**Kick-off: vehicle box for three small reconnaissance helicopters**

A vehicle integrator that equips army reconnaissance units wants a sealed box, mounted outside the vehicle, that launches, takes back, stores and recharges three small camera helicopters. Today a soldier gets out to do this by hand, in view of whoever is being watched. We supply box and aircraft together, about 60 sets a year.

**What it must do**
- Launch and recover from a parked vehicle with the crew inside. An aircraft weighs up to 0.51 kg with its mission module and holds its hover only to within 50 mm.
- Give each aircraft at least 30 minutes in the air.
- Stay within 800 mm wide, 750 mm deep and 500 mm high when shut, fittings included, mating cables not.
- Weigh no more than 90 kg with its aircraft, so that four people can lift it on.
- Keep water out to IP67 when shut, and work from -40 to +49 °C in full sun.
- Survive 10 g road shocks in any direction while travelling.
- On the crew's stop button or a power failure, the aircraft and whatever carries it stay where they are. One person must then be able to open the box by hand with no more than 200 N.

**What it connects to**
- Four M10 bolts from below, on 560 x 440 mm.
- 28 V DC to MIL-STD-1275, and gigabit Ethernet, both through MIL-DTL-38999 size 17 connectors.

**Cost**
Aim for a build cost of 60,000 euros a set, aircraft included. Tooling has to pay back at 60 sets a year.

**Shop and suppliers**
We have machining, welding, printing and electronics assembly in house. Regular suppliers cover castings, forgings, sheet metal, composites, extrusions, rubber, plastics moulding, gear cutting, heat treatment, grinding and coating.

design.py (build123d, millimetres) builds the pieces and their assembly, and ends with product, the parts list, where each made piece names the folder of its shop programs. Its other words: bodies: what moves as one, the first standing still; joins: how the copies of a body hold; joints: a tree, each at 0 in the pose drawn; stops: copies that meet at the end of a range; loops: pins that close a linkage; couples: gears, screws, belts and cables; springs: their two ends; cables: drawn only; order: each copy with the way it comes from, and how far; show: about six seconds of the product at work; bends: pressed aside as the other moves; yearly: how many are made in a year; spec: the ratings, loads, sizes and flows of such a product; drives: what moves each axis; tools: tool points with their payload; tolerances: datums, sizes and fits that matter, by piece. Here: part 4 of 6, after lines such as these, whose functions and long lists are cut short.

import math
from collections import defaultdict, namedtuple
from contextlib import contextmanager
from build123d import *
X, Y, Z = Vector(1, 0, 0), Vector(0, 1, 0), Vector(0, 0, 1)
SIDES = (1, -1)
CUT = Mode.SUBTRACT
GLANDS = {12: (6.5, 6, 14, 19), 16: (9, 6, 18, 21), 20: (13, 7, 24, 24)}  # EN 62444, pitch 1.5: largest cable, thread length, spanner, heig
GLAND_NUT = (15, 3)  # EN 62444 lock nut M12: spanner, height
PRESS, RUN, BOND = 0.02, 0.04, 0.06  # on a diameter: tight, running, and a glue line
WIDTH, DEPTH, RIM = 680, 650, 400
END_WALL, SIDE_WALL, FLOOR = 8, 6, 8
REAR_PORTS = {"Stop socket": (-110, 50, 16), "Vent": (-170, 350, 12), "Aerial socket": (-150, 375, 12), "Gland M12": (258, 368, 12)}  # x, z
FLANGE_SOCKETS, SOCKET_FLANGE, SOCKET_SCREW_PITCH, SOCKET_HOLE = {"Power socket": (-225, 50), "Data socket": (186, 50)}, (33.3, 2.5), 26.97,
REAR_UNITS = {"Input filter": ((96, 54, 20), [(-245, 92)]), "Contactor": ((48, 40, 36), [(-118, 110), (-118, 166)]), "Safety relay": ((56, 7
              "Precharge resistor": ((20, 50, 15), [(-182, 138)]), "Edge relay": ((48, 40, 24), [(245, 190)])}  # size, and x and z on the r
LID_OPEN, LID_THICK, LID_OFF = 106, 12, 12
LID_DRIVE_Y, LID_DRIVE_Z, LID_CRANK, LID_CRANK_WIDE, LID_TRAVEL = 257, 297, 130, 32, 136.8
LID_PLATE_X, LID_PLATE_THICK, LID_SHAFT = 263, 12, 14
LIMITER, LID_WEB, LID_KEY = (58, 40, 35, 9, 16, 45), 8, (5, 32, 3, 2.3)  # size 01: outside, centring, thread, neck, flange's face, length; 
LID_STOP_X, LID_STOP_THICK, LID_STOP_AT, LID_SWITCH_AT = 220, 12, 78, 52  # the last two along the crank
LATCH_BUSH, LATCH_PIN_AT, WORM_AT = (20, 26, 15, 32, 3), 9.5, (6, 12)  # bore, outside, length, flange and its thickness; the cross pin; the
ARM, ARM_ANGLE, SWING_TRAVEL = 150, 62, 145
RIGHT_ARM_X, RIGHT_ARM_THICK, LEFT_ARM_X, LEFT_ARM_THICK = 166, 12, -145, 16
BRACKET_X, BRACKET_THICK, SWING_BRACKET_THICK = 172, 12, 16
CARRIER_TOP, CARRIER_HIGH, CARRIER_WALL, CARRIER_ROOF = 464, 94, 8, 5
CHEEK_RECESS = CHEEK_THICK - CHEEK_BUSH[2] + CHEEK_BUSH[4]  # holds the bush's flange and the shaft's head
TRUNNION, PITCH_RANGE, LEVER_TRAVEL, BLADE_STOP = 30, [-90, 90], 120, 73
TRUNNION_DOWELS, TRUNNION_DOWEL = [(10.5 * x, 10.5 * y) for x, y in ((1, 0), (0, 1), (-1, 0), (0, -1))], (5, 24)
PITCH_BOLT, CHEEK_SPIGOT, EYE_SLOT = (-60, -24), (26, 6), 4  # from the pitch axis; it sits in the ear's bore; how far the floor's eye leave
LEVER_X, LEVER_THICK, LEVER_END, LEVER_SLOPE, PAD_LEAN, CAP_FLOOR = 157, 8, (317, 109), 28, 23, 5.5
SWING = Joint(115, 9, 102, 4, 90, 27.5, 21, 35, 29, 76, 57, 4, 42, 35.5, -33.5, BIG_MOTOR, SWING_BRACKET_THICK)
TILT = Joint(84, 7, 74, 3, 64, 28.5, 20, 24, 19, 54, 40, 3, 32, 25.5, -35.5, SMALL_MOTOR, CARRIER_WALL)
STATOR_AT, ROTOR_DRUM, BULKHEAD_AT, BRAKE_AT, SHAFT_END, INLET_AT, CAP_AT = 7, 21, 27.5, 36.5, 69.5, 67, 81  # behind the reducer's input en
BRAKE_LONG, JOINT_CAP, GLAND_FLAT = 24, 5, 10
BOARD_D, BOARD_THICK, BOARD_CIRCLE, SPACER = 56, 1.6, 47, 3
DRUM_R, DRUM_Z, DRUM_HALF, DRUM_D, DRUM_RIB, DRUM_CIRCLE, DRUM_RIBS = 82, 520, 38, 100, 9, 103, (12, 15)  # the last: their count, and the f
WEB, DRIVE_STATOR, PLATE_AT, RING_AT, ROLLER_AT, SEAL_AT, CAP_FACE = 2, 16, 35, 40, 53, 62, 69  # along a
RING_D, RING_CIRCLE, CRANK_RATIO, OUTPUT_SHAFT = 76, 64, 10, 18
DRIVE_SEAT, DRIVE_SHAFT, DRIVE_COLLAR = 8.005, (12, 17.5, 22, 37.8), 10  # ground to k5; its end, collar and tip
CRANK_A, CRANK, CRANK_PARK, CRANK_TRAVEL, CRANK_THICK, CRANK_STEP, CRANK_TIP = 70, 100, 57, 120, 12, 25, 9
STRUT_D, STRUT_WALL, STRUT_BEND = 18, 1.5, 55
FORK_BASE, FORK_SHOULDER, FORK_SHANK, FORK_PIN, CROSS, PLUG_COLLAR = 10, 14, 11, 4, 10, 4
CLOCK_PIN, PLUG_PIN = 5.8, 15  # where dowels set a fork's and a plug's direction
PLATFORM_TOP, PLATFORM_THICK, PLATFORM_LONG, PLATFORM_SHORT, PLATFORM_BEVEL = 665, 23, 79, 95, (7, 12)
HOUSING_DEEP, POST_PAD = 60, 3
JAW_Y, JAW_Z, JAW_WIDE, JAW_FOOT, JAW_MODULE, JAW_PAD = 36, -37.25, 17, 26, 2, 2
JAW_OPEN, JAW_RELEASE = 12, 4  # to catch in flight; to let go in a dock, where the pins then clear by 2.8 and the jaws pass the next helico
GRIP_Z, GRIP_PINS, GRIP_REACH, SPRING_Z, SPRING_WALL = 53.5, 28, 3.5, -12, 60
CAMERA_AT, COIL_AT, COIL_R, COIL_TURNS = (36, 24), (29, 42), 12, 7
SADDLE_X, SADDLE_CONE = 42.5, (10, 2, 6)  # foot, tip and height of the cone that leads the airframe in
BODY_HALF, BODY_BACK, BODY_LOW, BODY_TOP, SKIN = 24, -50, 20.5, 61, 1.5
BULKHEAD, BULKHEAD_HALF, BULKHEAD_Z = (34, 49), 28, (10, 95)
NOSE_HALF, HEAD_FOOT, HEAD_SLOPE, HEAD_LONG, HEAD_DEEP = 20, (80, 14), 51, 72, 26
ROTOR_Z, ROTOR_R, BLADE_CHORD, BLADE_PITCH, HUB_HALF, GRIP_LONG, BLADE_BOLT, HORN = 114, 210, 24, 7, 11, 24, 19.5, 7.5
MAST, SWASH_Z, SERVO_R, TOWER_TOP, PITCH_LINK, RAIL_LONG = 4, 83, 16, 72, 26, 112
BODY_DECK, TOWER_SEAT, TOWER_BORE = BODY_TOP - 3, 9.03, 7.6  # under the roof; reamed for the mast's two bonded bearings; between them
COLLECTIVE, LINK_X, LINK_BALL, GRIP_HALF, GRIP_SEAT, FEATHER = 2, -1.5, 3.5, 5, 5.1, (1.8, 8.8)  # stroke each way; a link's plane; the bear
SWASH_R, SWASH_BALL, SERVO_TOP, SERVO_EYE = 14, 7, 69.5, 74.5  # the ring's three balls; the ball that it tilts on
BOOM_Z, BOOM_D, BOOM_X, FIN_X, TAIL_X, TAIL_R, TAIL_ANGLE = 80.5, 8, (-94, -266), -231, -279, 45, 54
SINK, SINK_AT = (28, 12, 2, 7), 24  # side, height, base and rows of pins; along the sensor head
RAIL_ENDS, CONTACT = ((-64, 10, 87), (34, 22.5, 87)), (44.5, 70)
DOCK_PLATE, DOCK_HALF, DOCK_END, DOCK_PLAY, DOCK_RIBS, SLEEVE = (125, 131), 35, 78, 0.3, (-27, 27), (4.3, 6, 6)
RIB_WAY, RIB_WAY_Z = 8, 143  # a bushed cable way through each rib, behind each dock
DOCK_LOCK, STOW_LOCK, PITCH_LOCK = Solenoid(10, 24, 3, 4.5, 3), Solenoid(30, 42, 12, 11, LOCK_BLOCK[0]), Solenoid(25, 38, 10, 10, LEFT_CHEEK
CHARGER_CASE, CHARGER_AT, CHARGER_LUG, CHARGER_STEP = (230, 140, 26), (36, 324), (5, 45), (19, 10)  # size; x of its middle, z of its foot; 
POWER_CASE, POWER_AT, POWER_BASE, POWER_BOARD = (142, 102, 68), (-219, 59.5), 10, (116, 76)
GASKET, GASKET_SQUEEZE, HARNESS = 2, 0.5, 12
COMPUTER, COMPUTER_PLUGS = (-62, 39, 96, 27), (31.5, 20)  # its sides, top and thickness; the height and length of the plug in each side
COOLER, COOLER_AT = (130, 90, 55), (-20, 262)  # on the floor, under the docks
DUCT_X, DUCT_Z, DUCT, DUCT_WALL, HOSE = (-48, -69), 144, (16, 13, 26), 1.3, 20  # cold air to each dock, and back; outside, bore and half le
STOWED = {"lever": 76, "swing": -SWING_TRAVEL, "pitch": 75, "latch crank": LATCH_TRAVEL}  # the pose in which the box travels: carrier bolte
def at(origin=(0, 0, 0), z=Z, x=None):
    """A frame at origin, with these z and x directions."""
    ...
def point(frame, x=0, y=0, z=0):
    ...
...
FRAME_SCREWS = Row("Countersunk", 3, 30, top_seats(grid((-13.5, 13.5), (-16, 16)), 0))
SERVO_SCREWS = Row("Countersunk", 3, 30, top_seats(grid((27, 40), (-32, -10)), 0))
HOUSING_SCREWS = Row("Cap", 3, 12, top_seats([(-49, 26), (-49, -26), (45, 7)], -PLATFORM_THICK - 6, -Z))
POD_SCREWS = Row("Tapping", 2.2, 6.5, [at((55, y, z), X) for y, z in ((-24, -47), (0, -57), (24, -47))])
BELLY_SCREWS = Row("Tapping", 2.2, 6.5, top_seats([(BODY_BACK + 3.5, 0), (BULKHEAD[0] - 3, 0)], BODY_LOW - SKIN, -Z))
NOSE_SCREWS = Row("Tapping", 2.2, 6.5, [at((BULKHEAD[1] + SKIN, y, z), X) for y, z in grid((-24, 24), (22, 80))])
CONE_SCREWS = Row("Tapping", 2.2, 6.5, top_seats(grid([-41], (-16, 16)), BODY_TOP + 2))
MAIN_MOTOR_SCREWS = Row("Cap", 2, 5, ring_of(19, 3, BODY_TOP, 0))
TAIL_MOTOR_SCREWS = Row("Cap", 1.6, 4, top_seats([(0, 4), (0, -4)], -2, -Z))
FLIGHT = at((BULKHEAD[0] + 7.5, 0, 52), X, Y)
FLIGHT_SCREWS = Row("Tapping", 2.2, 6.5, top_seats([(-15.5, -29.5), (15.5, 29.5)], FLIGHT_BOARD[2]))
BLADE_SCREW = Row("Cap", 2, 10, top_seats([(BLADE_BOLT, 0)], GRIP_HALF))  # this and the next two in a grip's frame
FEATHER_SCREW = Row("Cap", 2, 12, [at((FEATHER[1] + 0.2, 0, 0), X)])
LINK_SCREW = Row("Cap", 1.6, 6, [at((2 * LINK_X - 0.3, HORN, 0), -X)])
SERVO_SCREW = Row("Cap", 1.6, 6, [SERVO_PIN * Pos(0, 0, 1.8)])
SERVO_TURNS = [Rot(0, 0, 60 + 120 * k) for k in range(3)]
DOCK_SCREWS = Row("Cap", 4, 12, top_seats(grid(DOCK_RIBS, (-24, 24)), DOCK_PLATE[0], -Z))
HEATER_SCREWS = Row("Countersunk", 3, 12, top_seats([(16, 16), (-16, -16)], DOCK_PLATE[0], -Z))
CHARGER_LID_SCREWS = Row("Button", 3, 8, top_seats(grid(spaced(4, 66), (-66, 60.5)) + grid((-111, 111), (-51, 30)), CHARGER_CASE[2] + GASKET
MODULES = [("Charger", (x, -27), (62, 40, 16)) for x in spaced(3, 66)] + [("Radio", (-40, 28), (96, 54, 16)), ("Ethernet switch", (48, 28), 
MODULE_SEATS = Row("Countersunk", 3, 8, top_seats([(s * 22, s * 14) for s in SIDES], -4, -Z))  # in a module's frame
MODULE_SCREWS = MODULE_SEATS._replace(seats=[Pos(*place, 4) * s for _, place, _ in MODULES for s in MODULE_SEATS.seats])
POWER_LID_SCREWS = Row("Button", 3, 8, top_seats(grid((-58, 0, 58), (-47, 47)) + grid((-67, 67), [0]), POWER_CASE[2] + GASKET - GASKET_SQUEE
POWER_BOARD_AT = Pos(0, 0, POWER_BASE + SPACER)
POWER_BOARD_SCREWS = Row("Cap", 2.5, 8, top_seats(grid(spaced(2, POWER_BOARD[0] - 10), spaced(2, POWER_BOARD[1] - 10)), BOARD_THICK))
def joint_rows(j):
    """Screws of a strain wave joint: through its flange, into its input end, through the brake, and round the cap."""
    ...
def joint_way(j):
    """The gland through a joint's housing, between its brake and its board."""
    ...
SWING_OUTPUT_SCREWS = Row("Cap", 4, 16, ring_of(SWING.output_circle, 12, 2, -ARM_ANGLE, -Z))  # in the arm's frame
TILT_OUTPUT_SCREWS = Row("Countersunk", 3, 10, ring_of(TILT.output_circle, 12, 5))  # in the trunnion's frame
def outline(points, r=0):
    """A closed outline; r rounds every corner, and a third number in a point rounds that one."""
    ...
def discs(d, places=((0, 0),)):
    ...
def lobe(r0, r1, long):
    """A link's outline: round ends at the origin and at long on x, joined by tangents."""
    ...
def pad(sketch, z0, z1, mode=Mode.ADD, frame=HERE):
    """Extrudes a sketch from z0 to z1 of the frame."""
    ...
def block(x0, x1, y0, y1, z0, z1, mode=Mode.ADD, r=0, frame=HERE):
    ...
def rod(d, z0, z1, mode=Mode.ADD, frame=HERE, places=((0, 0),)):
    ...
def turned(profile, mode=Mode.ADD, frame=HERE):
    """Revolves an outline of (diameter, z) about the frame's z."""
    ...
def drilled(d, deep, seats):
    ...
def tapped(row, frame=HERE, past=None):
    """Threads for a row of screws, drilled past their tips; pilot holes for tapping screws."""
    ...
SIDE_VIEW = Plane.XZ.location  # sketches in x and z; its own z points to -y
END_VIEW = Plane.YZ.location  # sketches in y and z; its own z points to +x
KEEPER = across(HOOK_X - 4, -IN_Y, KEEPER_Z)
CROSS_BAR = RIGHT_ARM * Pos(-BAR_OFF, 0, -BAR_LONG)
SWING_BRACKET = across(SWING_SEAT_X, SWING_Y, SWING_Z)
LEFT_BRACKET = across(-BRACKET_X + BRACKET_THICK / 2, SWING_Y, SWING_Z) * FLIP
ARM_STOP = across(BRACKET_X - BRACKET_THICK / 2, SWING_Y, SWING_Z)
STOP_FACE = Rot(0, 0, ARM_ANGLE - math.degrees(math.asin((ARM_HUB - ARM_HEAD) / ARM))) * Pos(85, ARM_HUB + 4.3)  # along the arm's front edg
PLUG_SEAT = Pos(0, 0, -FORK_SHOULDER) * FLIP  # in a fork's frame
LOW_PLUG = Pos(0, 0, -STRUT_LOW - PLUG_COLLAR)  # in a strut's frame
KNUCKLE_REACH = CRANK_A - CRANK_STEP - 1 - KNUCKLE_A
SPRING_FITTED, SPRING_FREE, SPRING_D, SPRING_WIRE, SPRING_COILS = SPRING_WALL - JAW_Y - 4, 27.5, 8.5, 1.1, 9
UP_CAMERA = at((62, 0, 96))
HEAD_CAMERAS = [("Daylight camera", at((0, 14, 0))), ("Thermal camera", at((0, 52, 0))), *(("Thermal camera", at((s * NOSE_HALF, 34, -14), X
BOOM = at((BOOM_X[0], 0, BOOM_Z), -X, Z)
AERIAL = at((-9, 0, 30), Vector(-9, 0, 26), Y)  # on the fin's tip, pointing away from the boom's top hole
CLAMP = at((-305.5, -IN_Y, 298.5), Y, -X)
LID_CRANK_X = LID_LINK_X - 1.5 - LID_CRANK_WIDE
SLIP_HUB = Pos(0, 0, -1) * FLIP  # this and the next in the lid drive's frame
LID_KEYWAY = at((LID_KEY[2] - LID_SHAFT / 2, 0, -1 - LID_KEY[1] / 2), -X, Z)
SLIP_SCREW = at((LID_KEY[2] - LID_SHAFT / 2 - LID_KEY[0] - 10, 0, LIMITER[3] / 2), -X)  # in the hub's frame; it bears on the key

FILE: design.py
def make_slip_hub():
    (outside, centring, thread, neck, face, long), (wide, _, _, deep) = LIMITER, LID_KEY
    with BuildPart() as hub:
        turned([(LID_SHAFT + 0.02, 0), (centring, 0), (centring, neck), (outside, neck), (outside, face), (centring - RUN, face), (centring - RUN, face + LID_WEB - 0.5),
                (thread, face + LID_WEB - 0.5), (thread, long), (LID_SHAFT + 0.02, long)])
        block(-LID_SHAFT / 2 - deep, 0, -wide / 2 - 0.01, wide / 2 + 0.01, 0, long, CUT)
        drilled(5, 14, [SLIP_SCREW * Pos(0, 0, 2)])
    return hub.part


def make_slip_nut():
    """Lining, pressure plate, disc springs and the locked nut that sets them."""
    outside, centring, thread, _, face, long = LIMITER
    start = face + LID_WEB
    with BuildPart() as nut:
        turned([(centring + 0.2, start), (outside, start), (outside, start + 7), (outside - 6, start + 7), (outside - 2, start + 11), (outside - 8, start + 11), (outside - 8, long), (thread, long),
                (thread, start + 11), (centring + 0.2, start + 11)])
    return nut.part


def make_lid_motor():
    with BuildPart() as motor:
        block(-40, 40, -40, 40, LID_PLATE_THICK, LID_PLATE_THICK + 50, r=8)
        turned([(0, 40), (48, 40), (48, 150, 4), (36, 150), (36, 168, 3), (0, 168)], frame=Pos(-14, 0, LID_PLATE_THICK + 25) * SIDE_VIEW)
        turned([(0, LID_PLATE_THICK), (LID_SHAFT + 0.1, LID_PLATE_THICK), (LID_SHAFT + 0.1, 24), (60, 24), (60, 44), (0, 44)], CUT)
        tapped(LID_MOTOR_SCREWS, past=2)
    return motor.part


def make_lid_motor_shaft():
    end, (wide, long, *_) = -1 - LIMITER[5], LID_KEY
    with BuildPart() as shaft:
        turned([(0, end), (LID_SHAFT - 1, end), (LID_SHAFT, end + 0.5), (LID_SHAFT, 24.1), (59, 24.1), (59, 43.9), (0, 43.9)])
        pad(lobe(wide / 2, wide / 2, long - wide), 0, wide, CUT, LID_KEYWAY * Pos((wide - long) / 2, 0))
    return shaft.part


def make_latch_motor():
    top = -LID_THICK
    with BuildPart() as motor:
        block(-20, 20, -24, 19, top - 24, top, r=4)
        rod(22, 24, 90, frame=Pos(-WORM_AT[0], 0, top - WORM_AT[1]) * SIDE_VIEW)
        turned([(0, top), (8.1, top), (8.1, top - 9), (26, top - 9), (26, top - 17), (0, top - 17)], CUT)
        tapped(LATCH_MOTOR_SCREWS, LATCH, past=1.5)
        drilled(7, 4, [at((-WORM_AT[0], 19, top - WORM_AT[1]), Y)])  # the worm's end, with a hexagon socket, lies in here
    return motor.part


def make_latch_motor_shaft():
    top = -LID_THICK
    with BuildPart() as shaft:
        turned([(0, 16), (7.2, 16), (8, 15.6), (8, top - 9.1), (25, top - 9.1), (25, top - 16.9), (0, top - 16.9)])
        rod(3.2, -5, 5, CUT, Pos(0, 0, LATCH_PIN_AT) * END_VIEW)
    return shaft.part


def make_lever_motor():
    face = -CARRIER_WALL
    with BuildPart() as motor:
        turned([(0, face - 78), (34, face - 78), (34, face - 38), (36, face - 38), (36, face), (17.9, face), (17.9, face + 3), (8.1, face + 3), (8.1, face - 8), (20, face - 8), (20, face - 14), (0, face - 14)])
        tapped(LEVER_MOTOR_SCREWS, past=1.5)
    return motor.part


def make_lever_motor_shaft():
    face = -CARRIER_WALL
    with BuildPart() as shaft:
        turned([(0, face - 13.9), (19, face - 13.9), (19, face - 8.1), (8, face - 8.1), (8, -0.5), (0, -0.5)])
        block(-2, 2, -3.4, 3.4, -0.5, 8.5)
    return shaft.part

def make_gripper_servo():
    with BuildPart() as servo:
        block(18, 48, -47, -0.5, 2 * JAW_Z + PLATFORM_THICK, -PLATFORM_THICK, r=2)
        turned([(0, 18), (6.1, 18), (6.1, 21), (14, 21), (14, 25), (0, 25)], CUT, JAWS[0])
        tapped(SERVO_SCREWS, past=1.5)
    return servo.part


def make_gripper_servo_shaft():
    with BuildPart() as shaft:
        turned([(0, -17), (5.2, -17), (6, -16.6), (6, 21.1), (13, 21.1), (13, 24.9), (0, 24.9)])
        rod(2.5, -4, 4, CUT, Pos(0, 0, 5.75) * END_VIEW)
    return shaft.part


def make_main_motor():
    deck = BODY_DECK
    with BuildPart() as stator:
        turned([(7.6, deck), (26, deck), (26, deck - 3.5), (14, deck - 3.5), (14, deck - 4.5), (31, deck - 4.5), (31, deck - 10.5), (7.6, deck - 10.5)])
        tapped(MAIN_MOTOR_SCREWS, past=1)
    return stator.part


def make_main_motor_bell():
    low, bore = BODY_DECK - 15, MAST - PRESS / 2
    with BuildPart() as bell:
        turned([(bore, low), (36, low), (38, low + 1), (38, low + 11), (31.6, low + 11), (31.6, low + 2), (7, low + 2), (7, low + 15), (5.6, low + 15), (bore, low + 15)])
    return bell.part


def make_tail_motor():
    with BuildPart() as stator:
        turned([(1.6, 0), (14, 0), (14, 3), (11, 3), (11, 7.6), (1.6, 7.6)])
        tapped(TAIL_MOTOR_SCREWS, past=1)
    return stator.part


def make_tail_motor_bell():
    with BuildPart() as bell:
        turned([(0, 0.5), (1.5, 0.5), (1.5, 8), (11.4, 8), (11.4, 3.3), (14, 3.3), (14, 8.5), (13, 9), (1.5, 9), (1.5, 14.3), (0, 14.3)])
    return bell.part


def make_linear_servo():
    with BuildPart() as servo:
        block(SERVO_R - 4, SERVO_R + 4, -6, 6, BODY_TOP - 1, SERVO_TOP, r=1)
        block(SERVO_R - 1.55, SERVO_R + 1.55, 1.75, 4.85, BODY_TOP + 3, SERVO_TOP, CUT)
        block(SERVO_R - 2.55, SERVO_R + 2.55, -3.05, 5.05, BODY_TOP + 2.5 - COLLECTIVE, BODY_TOP + 4.5 + COLLECTIVE, CUT)
    return servo.part


def make_servo_rod():
    with BuildPart() as slider:
        block(SERVO_R - 2.5, SERVO_R + 2.5, -3, 5, BODY_TOP + 2.5, BODY_TOP + 4.5)
        block(SERVO_R - 1.5, SERVO_R + 1.5, 1.8, 4.8, BODY_TOP + 4.5, SERVO_EYE + 1.8)
        tapped(SERVO_SCREW)
    return slider.part


def make_swash_ring():
    with BuildPart() as ring:
        turned([(12.2, SWASH_Z - 2), (20, SWASH_Z - 2), (20, SWASH_Z + 2), (12.2, SWASH_Z + 2), (12.2, SWASH_Z + 1), (14.2, SWASH_Z), (12.2, SWASH_Z - 1)])
        for turn in SERVO_TURNS:
            block(7.5, SWASH_R + 1, 2.5, 4.8, SWASH_Z - 1.4, SWASH_Z + 1.4, frame=turn)
            rod(1.6, -2.5, 0, frame=turn * SERVO_LINK)
            with Locations(turn * SERVO_LINK):
                Sphere(LINK_BALL / 2)
    return ring.part


def make_swash_hub():
    x, y, z = SWASH_ARM
    with BuildPart() as hub:
        turned([(0, SWASH_Z - 2), (12, SWASH_Z - 2), (12, SWASH_Z - 1), (14, SWASH_Z), (12, SWASH_Z + 1), (12, z + 1.6), (0, z + 1.6)])
        for turn in (HERE, HALF_TURN):
            pad(outline([(0, 0), (4, 0), (x - 2.5, y - 2), (x - 2.5, y + 2), (x - 6.5, y + 2)]), z - 1.6, z + 1.6, frame=turn)
            rod(1.6, -2.5, 0, frame=turn * at(SWASH_ARM, X))
            with Locations(turn * Pos(SWASH_ARM)):
                Sphere(LINK_BALL / 2)
        turned([(0, SWASH_Z - 2), (MAST + 4, SWASH_Z - 2), (MAST + 1.6, z - 1), (0, z - 1)], CUT)  # clears the mast to 12 degrees of tilt
        with Locations(SWASH_CENTRE):
            Sphere(SWASH_BALL / 2 + RUN / 2, mode=CUT)
    return hub.part


def make_ball(d, bore, half, collar=0):
    """A bored ball between two flats; a collar carries a screw's clamping force past its link."""
    with BuildPart() as ball:
        Sphere(d / 2)
        Box(d + 1, d + 1, 2 * half, mode=Mode.INTERSECT)
        if collar:
            rod(bore + 0.6, -collar, collar)
        rod(bore, -d, d, CUT)
    return ball.part


SERVO_LINK_LONG = (SERVO_PIN.position - SERVO_LINK.position).length


def make_link(long, hinged):
    """A ball socket at the origin, and at the far end an eye or a second socket."""
    with BuildPart() as link:
        rod(5, -1, 1)
        block(0, long, -0.8, 0.8, -1, 1)
        rod(*((4.5, -1.2, 1.2) if hinged else (5, -1, 1)), places=[(long, 0)])
        with Locations(*[(0, 0)] + [(long, 0)] * (not hinged)):
            Sphere(LINK_BALL / 2 + RUN / 2, mode=CUT)
        if hinged:
            rod(2.5 + RUN, -2, 2, CUT, places=[(long, 0)])
    return link.part


def make_link_sleeve():
    """Flanged, so that the screw clamps the sleeve and leaves the link free."""
    with BuildPart() as sleeve:
        turned([(1.7, -1.8), (2.5, -1.8), (2.5, 1.3), (4, 1.3), (4, 1.8), (1.7, 1.8)])
    return sleeve.part


def make_feather_inner():
    end = FEATHER[1]
    with BuildPart() as ring:
        turned([(2.05, 0), (3.2, 0), (3.2, end - 2), (4.2, end - 2), (4.2, end - 1), (3.2, end - 1), (3.2, end + 0.2), (2.05, end + 0.2)])
    return ring.part


def make_feather_outer():
    start, end = FEATHER
    with BuildPart() as ring:
        turned([(3.24, start), (5, start), (5, end), (3.24, end), (3.24, end - 0.98), (4.24, end - 0.98), (4.24, end - 2.02), (3.24, end - 2.02)])
    return ring.part


# ================================================================ electric units
def make_battery():
    with BuildPart() as battery:
        block(BODY_BACK + 7, BULKHEAD[0] - 7, -21, 21, BODY_LOW, BODY_LOW + 20, r=3)
    return battery.part


def make_camera():
    with BuildPart() as camera:
        turned([(0, -8), (11, -8), (11, 0), (8.5, 0), (7.5, -0.8), (0, -0.8)])
    return camera.part


def make_tracking_camera():
    with BuildPart() as camera:
        block(-10, 10, -10, 10, -PLATFORM_THICK - 12, -PLATFORM_THICK, r=2)
        rod(13.9, -PLATFORM_THICK, -0.5)
    return camera.part


def make_aerial():
    with BuildPart() as aerial:
        with BuildLine(Plane.YZ) as path:
            straight = Line((0, -6), (0, 4))
            JernArc(straight @ 1, straight % 1, 90, -43)
        sweep(discs(1).moved(Pos(0, 0, -6)), path.line)
        rod(1.4, -6, 0)  # ferrule
    return aerial.part


def make_spring_contact():
    with BuildPart() as contact:
        turned([(0, 0), (6, 0), (6, -6), (2.5, -6), (2.5, BULKHEAD_HALF - 35, 0.8), (0, BULKHEAD_HALF - 35)])
    return contact.part


def make_fan_heater():
    low = DOCK_PLATE[1]
    with BuildPart() as heater:
        block(-20, 20, -20, 20, low, low + 20, r=3)
        turned([(16, low), (32, low), (32, low + 20), (16, low + 20)], CUT)
        for k in range(3):
            block(-19, 19, -0.6, 0.6, low + 2, low + 18, frame=Rot(0, 0, 60 * k))
        tapped(HEATER_SCREWS, past=1.5)
    return heater.part


def make_module(size):
    long, wide, high = size
    with BuildPart() as module:
        block(-long / 2, long / 2, -wide / 2, wide / 2, 0, high, r=2)
        tapped(MODULE_SEATS, past=1.5)
    return module.part


def make_rear_unit(piece):
    long, wide, high = REAR_UNITS[piece][0]
    with BuildPart() as module:
        block(-long / 2, long / 2, -wide / 2, wide / 2, 0, high, r=2)
        tapped(UNIT_SEATS[piece], past=1.5)
    return module.part


def make_avionics(long, wide, high):
    with BuildPart() as module:
        block(-long / 2, long / 2, -wide / 2, wide / 2, 0, high, r=1)
    return module.part


def make_heat_sink():
    side, high, base, rows = SINK
    pins = spaced(rows, (side - 1.6) / (rows - 1))
    with BuildPart() as sink:
        block(-side / 2, side / 2, -side / 2, side / 2, 0, base)
        with BuildSketch(Plane.XY.offset(base)), Locations(*grid(pins, pins)):
            Rectangle(1.6, 1.6)
        extrude(amount=high - base)
    return sink.part


def make_computer():
    (left, right, top, thick), (height, long) = COMPUTER, COMPUTER_PLUGS
    with BuildPart() as computer:
        block(left, right, FLOOR + 0.5, top, -thick, 0, r=3)
        for x in spaced(12, 8, (left + right) / 2):
            block(x - 1, x + 1, FLOOR + 4, top - 4, -thick - 8, -thick)
        for d, x0, x1 in ((18, left - long, left), (15, right, right + long)):  # sockets with their plugs: supply and signals, and Ethernet
            rod(d, x0, x1, frame=Pos(0, height, -thick / 2) * END_VIEW)
        tapped(COMPUTER_SCREWS, FRONT, past=2)
    return computer.part


COOLER_PORTS = [Pos(x, 293, FLOOR + COOLER[2]) for x in DUCT_X]


def make_cooler():
    """Its hot face lies on the floor, on heat paste."""
    (long, wide, high), (x, y), (tube, bore, _) = COOLER, COOLER_AT, DUCT
    with BuildPart() as cooler:
        block(x - long / 2, x + long / 2, y - wide / 2, y + wide / 2, FLOOR, FLOOR + high, r=4)
        for port in COOLER_PORTS:
            rod(tube, 0, 12, frame=port)
            rod(bore, -20, 12, CUT, port)
        tapped(COOLER_SCREWS, past=2)
    return cooler.part


def make_duct_cap():
    tube = DUCT[0] - 0.2
    with BuildPart() as cap:
        turned([(tube, -10), (tube + 3.2, -10), (tube + 3.2, 1.5, 1), (0, 1.5), (0, 0), (tube, 0)])
    return cap.part


def make_braking_resistor():
    with BuildPart() as resistor:
        block(262, 327, 237, 323, -12, 0, r=2)
        tapped(RESISTOR_SCREWS, FRONT, past=2)
    return resistor.part


def make_socket(thread, high):
    """A sealed panel socket or vent that screws into its wall."""
    with BuildPart() as socket:
        turned([(0, -12), (thread, -12), (thread, 0), (thread + 7, 0), (thread + 7, 3), (thread + 1, 3), (thread + 1, high), (thread - 3, high), (thread - 3, 5), (0, 5)])
    return socket.part


def make_flange_socket():
    (square, thick), pitch = SOCKET_FLANGE, spaced(2, SOCKET_SCREW_PITCH)
    with BuildPart() as socket:
        turned([(0, -12), (25.4, -12), (25.4, 0), (30.2, 0), (30.2, 21), (25.5, 21), (25.5, 6), (0, 6)])
        block(-square / 2, square / 2, -square / 2, square / 2, 0, thick, r=2)
        rod(3.25, 0, thick, CUT, places=grid(pitch, pitch))
    return socket.part


def make_gland(thread):
    bore, long, spanner, high = GLANDS[thread]
    with BuildPart() as gland:
        turned([(0, -long), (thread, -long), (thread, 0), (spanner - 1, 0), (spanner - 1, high - 2.5), (spanner - 4, high), (0, high)])
        for z0, z1 in ((0, 3), (high - 12, high - 5)):
            with BuildSketch(Plane.XY.offset(z0)):
                RegularPolygon(spanner / 2, 6, major_radius=False)
            extrude(amount=z1 - z0)
        rod(bore, -long, high, CUT)
    return gland.part


def make_gland_nut():
    with BuildPart() as nut:
        with BuildSketch():
            RegularPolygon(GLAND_NUT[0] / 2, 6, major_radius=False)
        extrude(amount=GLAND_NUT[1])
        rod(12, 0, GLAND_NUT[1], CUT)
    return nut.part


def make_elbow_plug():
    """MIL-DTL-38999 shell 17."""
    with BuildPart() as plug:
        turned([(0, 21), (30.2, 21), (30.2, 6), (33, 6), (34, 7), (34, 12), (32.5, 12), (32.5, 14), (34, 14), (34, 33), (30, 35), (30, 37), (32, 37), (32, 42), (28, 44), (0, 44)])
        with Locations((0, 0, 23.5)), PolarLocations(17.4, 16):  # grip on the coupling ring
            Cylinder(1.2, 14, mode=CUT)
    return plug.part


def make_plug_boot():
    with BuildPart() as boot:
        turned([(0, 44), (24, 44), (24, 50), (20, 52), (20, 72), (0, 72)])
        with BuildLine(Plane.YZ) as path:
            bend = JernArc((0, 72), (0, 1), 12, -70)
            Line(bend @ 1, bend @ 1 + (bend % 1) * 14)
        sweep(discs(16).moved(Pos(0, 0, 72)), path.line)
    return boot.part


# ================================================================ putting it together
PLACES, BODIES, SCREWS = defaultdict(list), defaultdict(list), {}
JOINS, JOINTS, STOPS, LOOPS, COUPLES, DRIVES, SPRINGS, CABLES, GROUPS, STEPS = [], [], [], [], [], [], [], [], [], [[]]


def xyz(v):
    return [round(c, 4) for c in v]


def new_copy(piece, place, on):
    PLACES[piece].append(place)
    BODIES[on].append(f"{piece}-{len(PLACES[piece])}")
    return BODIES[on][-1]


def step(names, way, travel):
    """way is the direction that they come from, or a list of straight moves from their place outward."""
    move = {"path": [xyz(v) for v in way]} if isinstance(way, list) else {"from": xyz(way), "travel": travel}
    STEPS[-1].append({"put": names, **(move if STEPS[-1] else {})})


def put(piece, place, on, way=Z, travel=150, **joins):
    """Fits one copy from a direction of its own frame; press=copy, glue=copy and the like join it."""
    name = new_copy(piece, place, on)
    step([name], [heading(place, v) for v in way] if isinstance(way, list) else heading(place, way), travel)
    JOINS.extend([name, other, kind] for kind, other in joins.items())
    return name


def unit(place, parts, way=Z, travel=150):
    """Fits the parts of a bought unit, {piece: body}, in one step."""
    names = [new_copy(piece, place, on) for piece, on in parts.items()]
    step(names, [heading(place, v) for v in way] if isinstance(way, list) else heading(place, way), travel)
    return names


@contextmanager
def group(name, way=Z, travel=300):
    """What is fitted inside is built aside, and then comes as one."""
    STEPS.append([])
    yield
    GROUPS.append({"group": name, "steps": STEPS.pop()})
    step([f"@{name}"], way, travel)


def fasten(row, frame, on, facing=None):
    piece, ways = f"{row.kind} screw M{row.d}x{row.long}".replace("screw M2.2", "screw 2.2"), defaultdict(list)
    SCREWS[piece] = row
    for seat in row.seats:
        way = heading(frame * seat)
        if facing is None or way.dot(facing) > 0.9:
            ways[tuple(xyz(way))].append(new_copy(piece, frame * seat, on))
    for way, names in ways.items():
        step(names, way, row.long + 5)


def dowel(d, long, place, on, way=Z, **joins):
    return put(f"Dowel {d}x{long}", place, on, way, long + 5, **joins)


def bearing(size, place, outer_on, inner_on, housing, shaft=None, way=Z, seat="press"):
    outer, inner = unit(place, {f"Bearing {size} outer ring": outer_on, f"Bearing {size} inner ring": inner_on}, way, 60)
    JOINS.extend([[outer, housing, seat]] + [[inner, shaft, "press"]] * bool(shaft))
    return inner


def glands(ways, place, on):
    for thread, seat in ways:
        put(f"Gland M{thread}", place * seat, on, travel=12)


def clips(wall, on):
    for place in CLIPS.get(wall, ()):
        put("Cable clip", place, on, travel=20, glue=wall)


def sleeves(row, place, on, holder):
    """Steel sleeves in a plastic piece take its screws' clamping force."""
    for seat in row.seats:
        put("Sleeve", place * seat * Pos(0, 0, -SLEEVE[2]), on, travel=10, glue=holder)


def end_washer(piece, row, place, on):
    put(piece, place, on, travel=20)
    fasten(row, place, on)


def joint(name, on, place, axis=Z, span=None, kind="hinge", **more):
    """Body name moves on another, about or along an axis of that frame."""
    JOINTS.append({"name": name, "type": kind, "on": on, "moves": name, "at": xyz(place.position), "axis": xyz(heading(place, axis)), **({"range": span} if span else {}), **more})


def loop(first, second, place, axis=Z, **more):
    LOOPS.append({"between": [first, second], "at": xyz(place.position), "axis": xyz(heading(place, axis)), **more})


def drive(name, by, rated, peak, speed, brake=False):
    DRIVES.append({"joint": name, "by": list(by), "rated": rated, "peak": peak, "speed": speed, "brake": brake})


def board(piece, place, screws, on):
    step([new_copy("Board spacer", place * Pos(*tuple(s.position)[:2], -SPACER), on) for s in screws.seats], heading(place), 60)
    put(piece, place, on)
    fasten(screws, place, on)


def solenoid(piece, s, place, on, name, forces):
    """With a name, its bolt is a driven slide. Gives case and bolt."""
    parts = unit(place, {f"{piece} solenoid": on, f"{piece} bolt": name or on}, travel=70)
    if name:
        joint(name, on, place, Z, [0, s.stroke], "slide")
        STOPS.extend({"joint": name, "at": end, "between": parts} for end in (0, s.stroke))
        drive(name, parts, *forces, 200)
    return parts


def stator(size, place, on, housing):
    stack, _ = unit(place, {f"Stator {size}": on, f"Windings {size}": on})
    JOINS.append([stack, housing, "glue"])
    return stack


def build_wave_joint(name, j, place, fixed, moving, housing_way):
    """Fits the motor's housing behind its wall, and the reducer with the rotor and its rear bearing from the front."""
    rotor, size, end = f"{name.lower()} rotor", j.motor.outside, j.input_end
    flange_screws, input_screws, brake_screws, cap_screws = joint_rows(j)
    motor = place * Pos(0, 0, end - STATOR_AT - j.motor.stack)
    with group(f"{name.lower()} motor", housing_way):
        housing = put(f"{name} housing", place, fixed)
        stack = stator(size, motor, fixed, housing)
        unit(place * Pos(0, 0, end - BRAKE_AT - BRAKE_LONG), {"Brake": fixed, "Brake disc": rotor}, -Z)
        fasten(brake_screws, place, fixed)
        with group(f"{name.lower()} cap", heading(place, -Z)):
            cap = place * Pos(0, 0, end - CAP_AT)
            put(f"{name} cap", cap, fixed)
            board("Servo board", cap * Pos(0, 0, 2 + SPACER), BOARD_SCREWS, fixed)
        fasten(cap_screws, place, fixed)
        glands([joint_way(j)], place, fixed)
    with group(f"{name.lower()} reducer", heading(place)):
        _, output, wave = unit(place, {f"{name} reducer housing": fixed, f"{name} reducer output": moving, f"{name} reducer input": rotor})
        shaft = put(f"{name} rotor shaft", place, rotor, -Z)
        fasten(input_screws, place, rotor)
        magnets = put(f"Rotor {size}", motor, rotor, -Z, glue=shaft)
        bearing("608", place * Pos(0, 0, end - BULKHEAD_AT - 7), fixed, rotor, housing, shaft, -Z, "glue")  # pressed on with an anvil through the reducer's bore
        put("Encoder magnet", place * Pos(0, 0, end - SHAFT_END - 2.5), rotor, -Z, glue=shaft)
    fasten(flange_screws, place, fixed)
    joint(rotor, fixed, across(*place.position))
    return (stack, magnets), [wave, output]


def crank_frame(drive_frame):
    return drive_frame * Pos(0, 0, CRANK_A) * Rot(0, 0, -CRANK_PARK * heading(drive_frame, Y).Z)


def build_crank_drive(n, drum_frame, end, drum):
    place, level = drum_frame * DRIVE_ENDS[end], drum_frame * (HERE, FLIP)[end]
    crank, rotor, motor = f"crank {n}", f"crank rotor {n}", place * Pos(0, 0, DRIVE_STATOR)
    output = crank_frame(level) * Pos(0, 0, -CRANK_A)
    board("Servo board", place * DRIVE_BOARD, BOARD_SCREWS, "carrier")
    stack = stator(85, motor, "carrier", drum)
    # The gear head slides in on two long guide studs in the drum's threads, so that the magnets cannot snap against the stator before its sleeve enters
    with group(f"gear head {n}", heading(place)):
        cap = put("Drum cap", place, "carrier")
        outer, inner = unit(place * Pos(0, 0, ROLLER_AT), {"Crossed roller outer ring": "carrier", "Crossed roller inner ring": crank}, -Z)
        planets, ring = new_copy("Planet carrier", output, crank), new_copy("Ring gear", place, "carrier")
        step([ring, planets], heading(place, -Z), 60)
        put("Output hub", output, crank, press=planets)
        with group(f"gear plate {n}", heading(place, -Z)):
            plate = put("Gear plate", place, "carrier")
            rings = [bearing("688", place * Pos(0, 0, DRIVE_SHAFT[2] + a), "carrier", rotor, plate, seat="glue") for a in (0, 5)]
            unit(place, {"Crank brake": "carrier", "Crank brake disc": rotor}, -Z)
            fasten(CRANK_BRAKE_SCREWS, place, "carrier")
            shaft = put("Drive shaft", place, rotor, -Z)
            sun = put("Sun gear", place, rotor, press=shaft)  # in plain view, with the shaft's other end on the anvil
            cup = put("Rotor cup", place, rotor, -Z, press=shaft)
        fasten(RING_SCREWS, place, "carrier")
        magnets = put("Rotor 85", motor, rotor, -Z, glue=cup)
        put("Encoder magnet", place * Pos(0, 0, 9.5), rotor, -Z, glue=shaft)
        JOINS.extend([[outer, cap, "press"], [inner, planets, "press"], *([name, shaft, "press"] for name in rings)])
        put("Shaft seal", place * Pos(0, 0, SEAL_AT), "carrier", press=cap)
        put("O-ring", place * Pos(0, 0, DRUM_HALF - 0.6), "carrier", -Z)
    fasten(CAP_SCREWS, place, "carrier")
    put("Brake plug", drum_frame * BRAKE_PLUGS[end], "carrier", travel=20, glue=drum)  # held by a dab of silicone
    axis = Z * heading(level, Y).Z
    joint(crank, "carrier", place, axis, [0, CRANK_TRAVEL])
    joint(rotor, "carrier", place, axis)
    COUPLES.append({"follows": rotor, "drive": crank, "ratio": CRANK_RATIO, "between": [sun, planets], "unit": True})
    drive(crank, (stack, magnets), 12, 30, 500, brake=True)


Leg = namedtuple("Leg", "n side drive knuckle low strut high cross seat")


def leg(k, side):
    """The frames of one strut's joints; every fork's pin is its x."""
    low, knee, top, lean = leg_points(side)
    along, first, second = X * side, (knee - low).normalized(), (top - knee).normalized()
    low_pin, seat_pin = along.cross(first), along.cross(lean)
    high_pin = seat_pin.cross(second)
    frames = (DRUM * (FLIP if side > 0 else HERE), at(low, along, low_pin), at(low, -first, low_pin), at(knee, first, second - first * second.dot(first)),
              at(top, second, high_pin), at(top, seat_pin.cross(high_pin), seat_pin), at(top, -lean, seat_pin))
    return Leg(2 * k + (2 if side > 0 else 1), side, *(THIRDS[k] * f for f in frames))


LEGS = [leg(k, side) for k in range(3) for side in (-1, 1)]
PIN_X = END_VIEW * Pos(0, 0, -STRUT_D / 2)  # a fork's pin


def clocked_fork(name, place, on, holder):
    with group(name, heading(place), 40):
        fork = put("Fork", place, on, glue=holder)
        dowel(2, 6, place * Pos(CLOCK_PIN, 0, -FORK_SHOULDER - 3), on, -Z, press=fork)


def handed(row, side):
    """A left crank's row of screws, for the crank on that side."""
    return row._replace(seats=[at(*((v.X, -side * v.Y, v.Z) for v in (s.position, heading(s)))) for s in row.seats])


def build_leg(g):
    knuckle, strut, swivel, cross = (f"{name} {g.n}" for name in ("knuckle", "strut", "swivel", "cross"))
    crank, along, out = f"crank {g.n}", heading(g.drive), heading(g.drive, X)
    with group(crank, [along * (CRANK_THICK + 1), out * 150]):
        arm = put("Left crank" if g.side < 0 else "Right crank", crank_frame(g.drive), crank)
        fasten(handed(HEEL_SCREW, g.side), crank_frame(g.drive), crank)
        put("Bush 8x10", crank_frame(g.drive) * Pos(CRANK, 0, -CRANK_STEP) * FLIP, crank, press=arm)
        pivot = put("Knuckle", g.knuckle, knuckle, -Z)
        end_washer("Washer M4", END_SCREW, g.knuckle * Pos(0, 0, KNUCKLE_REACH + CRANK_TIP + 1.15), knuckle)
    fasten(handed(PINCH_SCREW, g.side), crank_frame(g.drive), crank)
    JOINS.append([arm, f"Planet carrier-{g.n}", "clamp"])
    with group(strut, [along * -16, out * 150]):
        tube = put("Strut", g.strut, strut)
        low = put("Strut plug", g.strut * LOW_PLUG, strut, -Z, glue=tube)
        dowel(2, 18, g.strut * LOW_PLUG * Pos(0, 0, PLUG_PIN) * PIN_X, strut, press=low)
        clocked_fork(f"lower fork {g.n}", g.low, strut, low)
        with group(swivel, heading(g.high)):
            put("Strut plug", g.high * PLUG_SEAT, strut, glue=tube)
            put("Fork", g.high, swivel)
            end_washer("Washer M4", END_SCREW, g.high * PLUG_SEAT * Pos(0, 0, FORK_SHANK + 0.1), swivel)
        block_ = new_copy("Cross", g.cross, cross)
        step([block_], heading(g.high), 30)
        for turn in (HERE, HALF_TURN):
            dowel(4, 6, g.high * turn * END_VIEW * Pos(0, 0, 2.2), cross, press=block_)
    dowel(4, 18, g.low * PIN_X, knuckle, Z * g.side, press=pivot)
    dowel(4, 18, g.seat * PIN_X, cross, Z * g.side, press=block_)
    joint(knuckle, crank, g.knuckle)
    joint(strut, knuckle, g.low, X)
    joint(swivel, strut, g.high)
    joint(cross, swivel, g.high, X)
    if g.n == 1:
        joint("platform", cross, g.seat, X)
    else:
        for s in SIDES:  # the pin runs in both arms of the fork
            loop(cross, "platform", g.seat * Pos(s * (CROSS + STRUT_D) / 4, 0, 0), X)


def build_platform():
    on = "platform"
    plate = put("Platform", PLATFORM, on)
    frame = put("Gripper frame", PLATFORM, on, -Z)
    fasten(FRAME_SCREWS, PLATFORM, on)
    with group("jaws"):
        for piece, place in zip(("Driven jaw", "Following jaw"), JAWS):
            with group(piece.lower(), X):
                name = put(piece, PLATFORM * place, piece.lower())
                put("Jaw pad", PLATFORM * place * at((JAW_Y - BODY_HALF - JAW_PAD, GRIP_Z - JAW_Z, 0), X, Z), piece.lower(), glue=name)
    dowel(6, 35, PLATFORM * JAWS[1] * Pos(0, 0, -17.5), on, press=frame)
    servo = [new_copy("Gripper servo", PLATFORM, on), new_copy("Gripper servo shaft", PLATFORM * JAWS[0], "driven jaw")]
    step(servo, [X * 36, -Z * 60], None)
    fasten(SERVO_SCREWS, PLATFORM, on)
    dowel(2.5, 16, PLATFORM * JAWS[0] * Pos(-8, 0, 5.75) * END_VIEW, "driven jaw", -Z, press="Driven jaw-1")
    for body, place in zip(("driven jaw", "following jaw"), JAWS):
        seat = PLATFORM * place * at((-4, SPRING_Z - JAW_Z, 0), -X)
        spring = new_copy("Jaw spring", seat, on)
        step([spring], Z, 120)
        SPRINGS.append({"copy": spring, "from": [body, xyz(seat.position)], "to": [on, xyz(point(seat, z=SPRING_FITTED))]})
    put("Tracking camera", PLATFORM * Pos(*CAMERA_AT), on, -Z, glue=plate)
    for g in LEGS:
        clocked_fork(f"upper fork {g.n}", g.seat, on, plate)
    put("Saddle", PLATFORM * Pos(SADDLE_X, 0), on, press=plate)
    with group("gripper housing", -Z):
        put("Gripper housing", PLATFORM, on)
        put("Gland nut", PLATFORM * Pos(*COIL_AT, -HOUSING_DEEP), on, -Z, 12)
        glands([Way(12, Pos(*COIL_AT, 6 - HOUSING_DEEP))], PLATFORM, on)
        put("Plug cover", PLATFORM, on, X)
        fasten(POD_SCREWS, PLATFORM, on)
    fasten(HOUSING_SCREWS, PLATFORM, on)
    joint("gripper", on, PLATFORM * JAWS[0], span=[0, JAW_OPEN], moves="driven jaw")
    joint("following jaw", on, PLATFORM * JAWS[1], span=[0, JAW_OPEN])
    COUPLES.append({"follows": "following jaw", "drive": "gripper", "ratio": 1, "between": ["Following jaw-1", "Driven jaw-1"]})
    drive("gripper", servo, 3, 4, 270)

def build_rotor_head(n, place, on, frame):
    """Three servos lift the swashplate and tilt it on its ball, and its two links turn the blades in their bearings. The first servo's link
    is hinged, and so keeps the ring from turning. 2 mm of stroke gives 15 degrees of collective or 8 of cyclic pitch."""
    main, flies = f"main rotor {n}", on != "frame"
    centre, swash, ring = ("swash ball", "swashplate", "swash ring") if flies else (main, main, on)
    blades = [(*((f"blade {k}", f"pitch link {k}") if flies else (main, main)), place * grip, place * turn * at(SWASH_ARM, X, Z)) for k, grip, turn in zip((1, 2), GRIPS, (HERE, HALF_TURN))]
    legs = [(*((f"servo {k}", f"servo link {k}") if flies else (on, on)), place * turn, k == 1) for k, turn in enumerate(SERVO_TURNS, 1)]
    with group(f"swashplate {n}", heading(place)):
        step([new_copy("Swashplate ring", place, ring), new_copy("Swashplate hub", place, swash), new_copy("Swashplate ball", place * SWASH_CENTRE, centre),
              *(new_copy("Pitch link", ball, link) for _, link, _, ball in blades),
              *(new_copy("Guide link" if hinged else "Servo link", turn * SERVO_LINK, link) for _, link, turn, hinged in legs),
              *(new_copy("Link ball", turn * SERVO_PIN, slider) for slider, _, turn, hinged in legs if not hinged)], heading(place), 150)
        for slider, link, turn, hinged in legs:
            servo = unit(turn, {"Linear servo": on, "Servo rod": slider}, Y, 30)
            JOINS.append([servo[0], frame, "glue"])
            if hinged:
                put("Link sleeve", turn * SERVO_PIN, slider, travel=10)
            fasten(SERVO_SCREW, turn, slider)
            if flies:
                joint(slider, on, turn * SERVO_PIN, X, [-COLLECTIVE, COLLECTIVE], "slide")
                STOPS.extend({"joint": slider, "at": s * COLLECTIVE, "between": servo} for s in SIDES)
                drive(slider, servo, 8, 10, 40)
                joint(link, slider, turn * SERVO_PIN, *((Z,) if hinged else (X, None, "ball")))
                loop(link, ring, turn * SERVO_LINK, type="ball")
    with group(f"rotor head {n}", heading(place)):
        hub = put("Rotor hub", place * Pos(0, 0, ROTOR_Z), main)
        for k, (blade, _, grip, _) in enumerate(blades, 1):
            with group(f"grip {k} of helicopter {n}", heading(grip, X)):
                holder = put("Blade grip", grip, blade)
                outer, _ = unit(grip * END_VIEW, {"Feathering bearing outer": blade, "Feathering bearing inner": main})
                JOINS.append([outer, holder, "glue"])
            fasten(FEATHER_SCREW, grip, main)
    dowel(1.5, 8, place * Pos(0, 0, ROTOR_Z - 7) * SIDE_VIEW * Pos(0, 0, -4), main, press=hub)
    for blade, _, grip, _ in blades:
        put("Link sleeve", grip * LINK_EYE, blade, travel=10)
        fasten(LINK_SCREW, grip, blade)
    if flies:
        joint(centre, main, place * SWASH_CENTRE, kind="slide")
        joint(swash, centre, place * SWASH_CENTRE, kind="ball")
        joint(ring, swash, place * SWASH_CENTRE)
        for blade, link, grip, ball in blades:
            joint(blade, main, grip, X)
            joint(link, blade, grip * LINK_EYE)
            loop(link, swash, ball, type="ball")
    return [(blade, grip) for blade, _, grip, _ in blades]


def build_helicopter(n, place, on):
    main, tail = f"main rotor {n}", f"tail rotor {n}"
    frame = put("Airframe", place, on)
    with group(f"mast {n}", heading(place, Z)):  # bearings and bell are pressed on from below, with the mast's top on the anvil
        mast = put("Mast", place, main)
        bearing("684", place * Pos(0, 0, TOWER_TOP - 4), on, main, frame, mast, -Z, "glue")
    bearing("684", place * Pos(0, 0, BODY_DECK), on, main, frame, mast, -Z, "glue")
    motor = unit(place, {"Main motor": on, "Main motor bell": main}, -Z)
    JOINS.append([motor[1], mast, "press"])
    fasten(MAIN_MOTOR_SCREWS, place, on)
    blades = build_rotor_head(n, place, on, frame)
    put("Speed controller", place * SPEED_CONTROLLER, on, -Z, glue=frame)
    with group(f"belly {n}", heading(place, -Z)):
        belly = put("Belly", place, on)
        put("Battery", place, on, glue=belly)
    fasten(BELLY_SCREWS, place, on)
    put("Flight board", place * FLIGHT, on)
    fasten(FLIGHT_SCREWS, place * FLIGHT, on)
    for s in SIDES:
        put("Contact pad", place * at((CONTACT[0], s * (BULKHEAD_HALF - 2), CONTACT[1]), Y * s), on, glue=frame)
    cone = put("Tail cone", place, on)
    fasten(CONE_SCREWS, place, on)
    put("Satellite receiver", place * RECEIVER, on, glue=cone)
    for rail in TOP_RAILS:
        JOINS.append([put("Top rail", place * rail, on, glue=cone), frame, "glue"])
    with group(f"nose {n}", heading(place, X)):
        nose = put("Nose", place, on)
        put("Video radio", place * VIDEO_RADIO, on, -Z, glue=nose)
        with group(f"processor {n}", heading(place * PROCESSOR)):
            processor = put("Video processor", place * PROCESSOR, on, glue=nose)
            put("Heat sink", place * SENSOR_HEAD * Pos(0, SINK_AT, -HEAD_DEEP) * FLIP, on, glue=processor)
    fasten(NOSE_SCREWS, place, on)
    put("Daylight camera", place * UP_CAMERA, on, glue=nose)
    with group(f"sensor head {n}", heading(place * SENSOR_HEAD)):
        head = put("Sensor head", place * SENSOR_HEAD, on, glue=nose)
        for piece, seat in HEAD_CAMERAS:
            put(piece, place * SENSOR_HEAD * seat, on, glue=head)
    boom = put("Boom", place * BOOM, on, glue=cone)
    fin = put("Fin", place * Pos(FIN_X, 0, BOOM_Z), on, -X, glue=boom)
    put("Tail mount", place * TAIL, on, -X, glue=boom)
    tail_motor = unit(place * TAIL, {"Tail motor": on, "Tail motor bell": tail})
    fasten(TAIL_MOTOR_SCREWS, place * TAIL, on)
    put("Tail rotor", place * TAIL * Pos(0, 0, 9) * Rot(0, 0, -TAIL_ANGLE), tail, glue=tail_motor[1])
    for blade, grip in blades:
        put("Main blade", grip * Pos(BLADE_BOLT, 0, 0), blade, X)
        fasten(BLADE_SCREW, grip, blade)
    put("Whip aerial", place * Pos(FIN_X, 0, BOOM_Z) * AERIAL, on, glue=fin)
    joint(main, on, place)
    joint(tail, on, place * TAIL)
    # The main motor's angle sensor lets the speed controller hold the blades along the boom until they lie in the dock
    drive(main, motor, 0.12, 0.2, 18000)
    drive(tail, tail_motor, 0.006, 0.01, 96000)
    return frame


def build_carrier():
    on = "carrier"
    body = put("Carrier", CARRIER, on)
    for k, third in enumerate(THIRDS):
        with group(f"drum {k + 1}"):
            drum = put("Drum", third * DRUM, on)
            for end in (0, 1):
                build_crank_drive(2 * k + end + 1, third * DRUM, end, drum)
    fasten(DRUM_SCREWS, CARRIER, on)
    glands([COIL_WAY, LOCK_WAY], CARRIER, on)
    put("Post pad", CARRIER * Pos(0, 0, PLATFORM_TOP - HOUSING_DEEP - POST_PAD - CARRIER_TOP), on, glue=put("Post", CARRIER, on, travel=250))
    fasten(POST_SCREW, CARRIER, on)
    motor = unit(CHEEK, {"Lever motor": on, "Lever motor shaft": "lever"}, [-Z * 20, -Y * 150])
    fasten(LEVER_MOTOR_SCREWS, CHEEK, on)
    by, gears = build_wave_joint("Pitch", TILT, TILT_JOINT, on, "arm", [X * 4, -Z * 150])
    COUPLES.append({"follows": "pitch rotor", "drive": "pitch", "ratio": 100, "between": gears, "unit": True})
    drive("pitch", by, 24, 54, 90, brake=True)
    put("Carrier cover", CARRIER * Pos(0, 0, -CARRIER_HIGH - 2), on, -Z)
    fasten(CARRIER_COVER_SCREWS, CARRIER, on)
    put("Carrier socket", PLUG, on)
    fasten(PLUG_SCREWS, PLUG, on)
    with group("platform"):
        build_platform()
    for g in LEGS:
        build_leg(g)
    with group("stow lock", Y):
        put("Lock block", LOCK, on)
        solenoid("Stow", STOW_LOCK, LOCK, on, "stow lock", (15, 30))
    fasten(LOCK_SCREWS, CARRIER, on)
    put("Trunnion", TILT_JOINT * Pos(0, 0, TILT.face), "arm")
    fasten(TILT_OUTPUT_SCREWS, TILT_JOINT * Pos(0, 0, TILT.face), "arm")
    with group("pitch lock", -X):
        put("Left cheek", LEFT_CHEEK, on)
        solenoid("Pitch", PITCH_LOCK, LEFT_CHEEK * Pos(*PITCH_BOLT), on, "pitch lock", (10, 20))
    fasten(LEFT_CHEEK_SCREWS, LEFT_CHEEK, on)
    with group("right cheek", X):
        cheek = put("Cheek", CHEEK, on)
        put("Cheek bush", CHEEK * Pos(0, 0, CHEEK_RECESS) * FLIP, on, press=cheek)
        shaft = put("Lever shaft", CHEEK, "lever", -Z)
    fasten(RIGHT_CHEEK_SCREWS, CHEEK, on)
    with group("lever", X):
        put("Lever", LEVER, "lever")
        sleeves(PAD_SCREWS, LEVER, "lever", put("Lever pad", LEVER * LEVER_TIP, "lever", -Z))
        fasten(PAD_SCREWS, LEVER, "lever")
    dowel(4, 32, LEVER * Pos(0, 0, LEVER_THICK / 2) * SIDE_VIEW * Pos(0, 0, -16), "lever", press=shaft)
    put("Lever spacer", LEVER * Pos(0, 0, LEVER_THICK), "lever")
    # At BLADE_STOP the pad stops the blades along the boom; the lever stands at 100 to 120 degrees while the cranks reach for a dock
    joint("lever", on, CHEEK, span=[0, LEVER_TRAVEL])
    drive("lever", motor, 4, 6, 90)


def build_arm():
    build_carrier()
    with group("left arm", -X):
        arm = put("Left arm", LEFT_ARM, "arm")
        put("Arm cover", LEFT_ARM * Pos(0, 0, LEFT_ARM_THICK), "arm")
        fasten(ARM_COVER_SCREWS, LEFT_ARM, "arm")
        axle = put("Stub axle", LEFT_ARM, "arm", press=arm)
        put("Cross bar", CROSS_BAR, "arm")
        fasten(BAR_SCREWS[1], LEFT_ARM, "arm")
    fasten(TRUNNION_SCREW, LEFT_ARM, "arm")
    for x, y in TRUNNION_DOWELS:  # with the screw tight, their holes are reamed from outside, through the arm into the trunnion
        pin = dowel(*TRUNNION_DOWEL, LEFT_ARM * Pos(ARM + x, y, LEFT_ARM_THICK - TRUNNION_DOWEL[1]), "arm", press=arm)
        JOINS.append([pin, "Trunnion-1", "press"])
    with group("right arm", X):
        arm = put("Right arm", RIGHT_ARM, "arm")
        bearing("6902", RIGHT_ARM * Pos(ARM, 0, 2), "arm", "lever", arm, "Lever shaft-1")
    fasten(BAR_SCREWS[0], RIGHT_ARM, "arm")
    end_washer("Shaft cap", SHAFT_CAP_SCREW, RIGHT_ARM * Pos(ARM, 0, 9), "lever")
    with group("left bracket", -X):
        bearing("6902", LEFT_BRACKET * Pos(0, 0, 2), "frame", "arm", put("Left bracket", LEFT_BRACKET, "frame"), axle)
    end_washer("Washer M5", AXLE_SCREW, LEFT_BRACKET * Pos(0, 0, 9), "arm")
    with group("swing drive", X):
        put("Swing bracket", SWING_BRACKET, "frame")
        by, gears = build_wave_joint("Swing", SWING, SWING_JOINT, "frame", "arm", X)
    fasten(SWING_OUTPUT_SCREWS, RIGHT_ARM, "arm")
    put("Plug boot", PLUG, "carrier", glue=put("Elbow plug", PLUG, "carrier"))
    joint("swing", "frame", RIGHT_ARM, span=[-SWING_TRAVEL, 0], moves="arm")
    joint("pitch", "arm", CHEEK, span=PITCH_RANGE, moves="carrier", after={"pitch lock": PITCH_LOCK.stroke})
    COUPLES.append({"follows": "swing rotor", "drive": "swing", "ratio": -100, "between": gears, "unit": True})
    drive("swing", by, 67, 150, 60, brake=True)


def build_front_wall():
    on = "frame"
    clips(put("Front wall", FRONT, on), on)
    with group("power case", Y):
        put("Power case", POWER, on)
        glands(POWER_WAYS.values(), POWER, on)
        board("Power board", POWER * POWER_BOARD_AT, POWER_BOARD_SCREWS, on)
        put("Power case gasket", POWER * Pos(0, 0, POWER_CASE[2]), on)
        put("Power case lid", POWER * Pos(0, 0, POWER_CASE[2] + GASKET - GASKET_SQUEEZE), on)
        fasten(POWER_LID_SCREWS, POWER, on)
    for piece, place, way in (("Vision computer", FRONT, -Z), ("Braking resistor", FRONT, -Z), ("Harness clamp", CLAMP, Z), ("Keeper", KEEPER, X)):
        put(piece, place, on, way)
    with group("arm stop", Y):
        put("Stop pad", ARM_STOP * STOP_FACE * at((0, 0, BRACKET_THICK / 2), -Y, X), on, glue=put("Arm stop", ARM_STOP, on))
    with group("arm", Y, 600):
        build_arm()
    for row in FRONT_ROWS:
        fasten(row, HERE, on)


def build_rear_wall():
    on = "frame"
    clips(put("Rear wall", REAR, on), on)
    for piece, (x, z, _) in REAR_PORTS.items():
        put(piece, at((x, DEPTH / 2, z), Y), on)
    for piece, (x, z) in FLANGE_SOCKETS.items():
        put(piece, at((x, DEPTH / 2, z), Y, X), on)
    fasten(SOCKET_SCREWS, HERE, on)
    for piece, places in UNIT_PLACES.items():
        for place in places:
            put(piece, place, on)
    fasten(UNIT_SCREWS, HERE, on)
    for x in DOCK_RIBS:
        rib = put("Dock rib", across(x), on, -X)
        for dock in DOCKS:
            put("Cable bush", dock * at((x + 4, 0, RIB_WAY_Z), X), on, travel=20, press=rib)
    fasten(RIB_SCREWS, HERE, on)
    bolts = defaultdict(dict)
    for n, place in enumerate(DOCKS, 1):
        with group(f"dock {n}", heading(place, -Z)):
            dock = put("Dock", place, on)
            sleeves(DOCK_SCREWS, place, on, dock)
            for x in DUCT_X * (n == 1):
                put("Duct cap", place * at((x, -DUCT[2], DUCT_Z), -Y), on, travel=20, press=dock)
            put("Fan heater", place, on)
            fasten(HEATER_SCREWS, place, on)
            for s in SIDES:
                put("Spring contact", place * at((CONTACT[0], s * DOCK_HALF, CONTACT[1]), Y * s), on, glue=dock)
            for end, seat in DOCK_BOLTS.items():
                case, bolt = solenoid("Dock", DOCK_LOCK, place * seat, on, f"{end} lock" if n == 1 else None, (1.5, 3))
                JOINS.append([case, dock, "glue"])
                bolts[n][bolt] = xyz(heading(place * seat) * DOCK_LOCK.stroke)
        fasten(DOCK_SCREWS, place, on)
    with group("charger case", -Y):
        put("Charger case", CHARGER, on)
        glands(CHARGER_WAYS.values(), CHARGER, on)
        for piece, (x, y), _ in MODULES:
            put(piece, CHARGER * Pos(x, y, 4), on)
        fasten(MODULE_SCREWS, CHARGER, on)
        put("Charger case gasket", CHARGER * Pos(0, 0, CHARGER_CASE[2]), on)
        put("Charger case lid", CHARGER * Pos(0, 0, CHARGER_CASE[2] + GASKET - GASKET_SQUEEZE), on)
        fasten(CHARGER_LID_SCREWS, CHARGER, on)
    fasten(CHARGER_SCREWS, HERE, on)
    with group("lid drive", -Y):
        put("Lid motor plate", LID_DRIVE, on)
        motor = unit(LID_DRIVE, {"Lid motor": on, "Lid motor shaft": "lid crank"})
        fasten(LID_MOTOR_SCREWS, LID_DRIVE, on)
        put("Parallel key", LID_DRIVE * LID_KEYWAY, "lid crank", travel=20)
        put("Slip hub", LID_DRIVE * SLIP_HUB, "lid crank", travel=60)
        put("Set screw M5x10", LID_DRIVE * SLIP_HUB * SLIP_SCREW, "lid crank", travel=20)
        crank = put("Lid crank", across(LID_CRANK_X, LID_DRIVE_Y, LID_DRIVE_Z, 90), "lid crank", -Z, 60)
        put("Slip nut", LID_DRIVE * SLIP_HUB, "lid crank", travel=40)
    fasten(LID_PLATE_SCREWS, HERE, on)
    with group("lid stop", Z, 120):
        stop = put("Lid stop", LID_STOP, on)
        buffer = put("Stop pad", LID_STOP * CRANK_BACK * at((4, LID_STOP_AT, LID_STOP_THICK / 2), -X, Y), on, glue=stop)
        put("Lid switch", LID_STOP * LID_SWITCH, on, travel=30)
    fasten(LID_STOP_SCREWS, HERE, on)
    for n, place in enumerate(DOCKS[1:], 2):
        with group(f"helicopter {n}", heading(place, -Z)):
            build_helicopter(n, place, on)
        STEPS[-1][-1]["aside"] = bolts[n]
    # The hub slips at 30 N m, half as much again as the lid's weight asks: the lid never falls, the worm never gets more than its rating,
    # and without power 145 N at the front edge lift the lid by hand
    joint("lid crank", on, LID_DRIVE, span=[0, LID_TRAVEL], after=STOWED, holds_by=motor)
    STOPS.append({"joint": "lid crank", "at": 0, "between": [crank, buffer]})
    drive("lid crank", motor, 30, 30, 42)
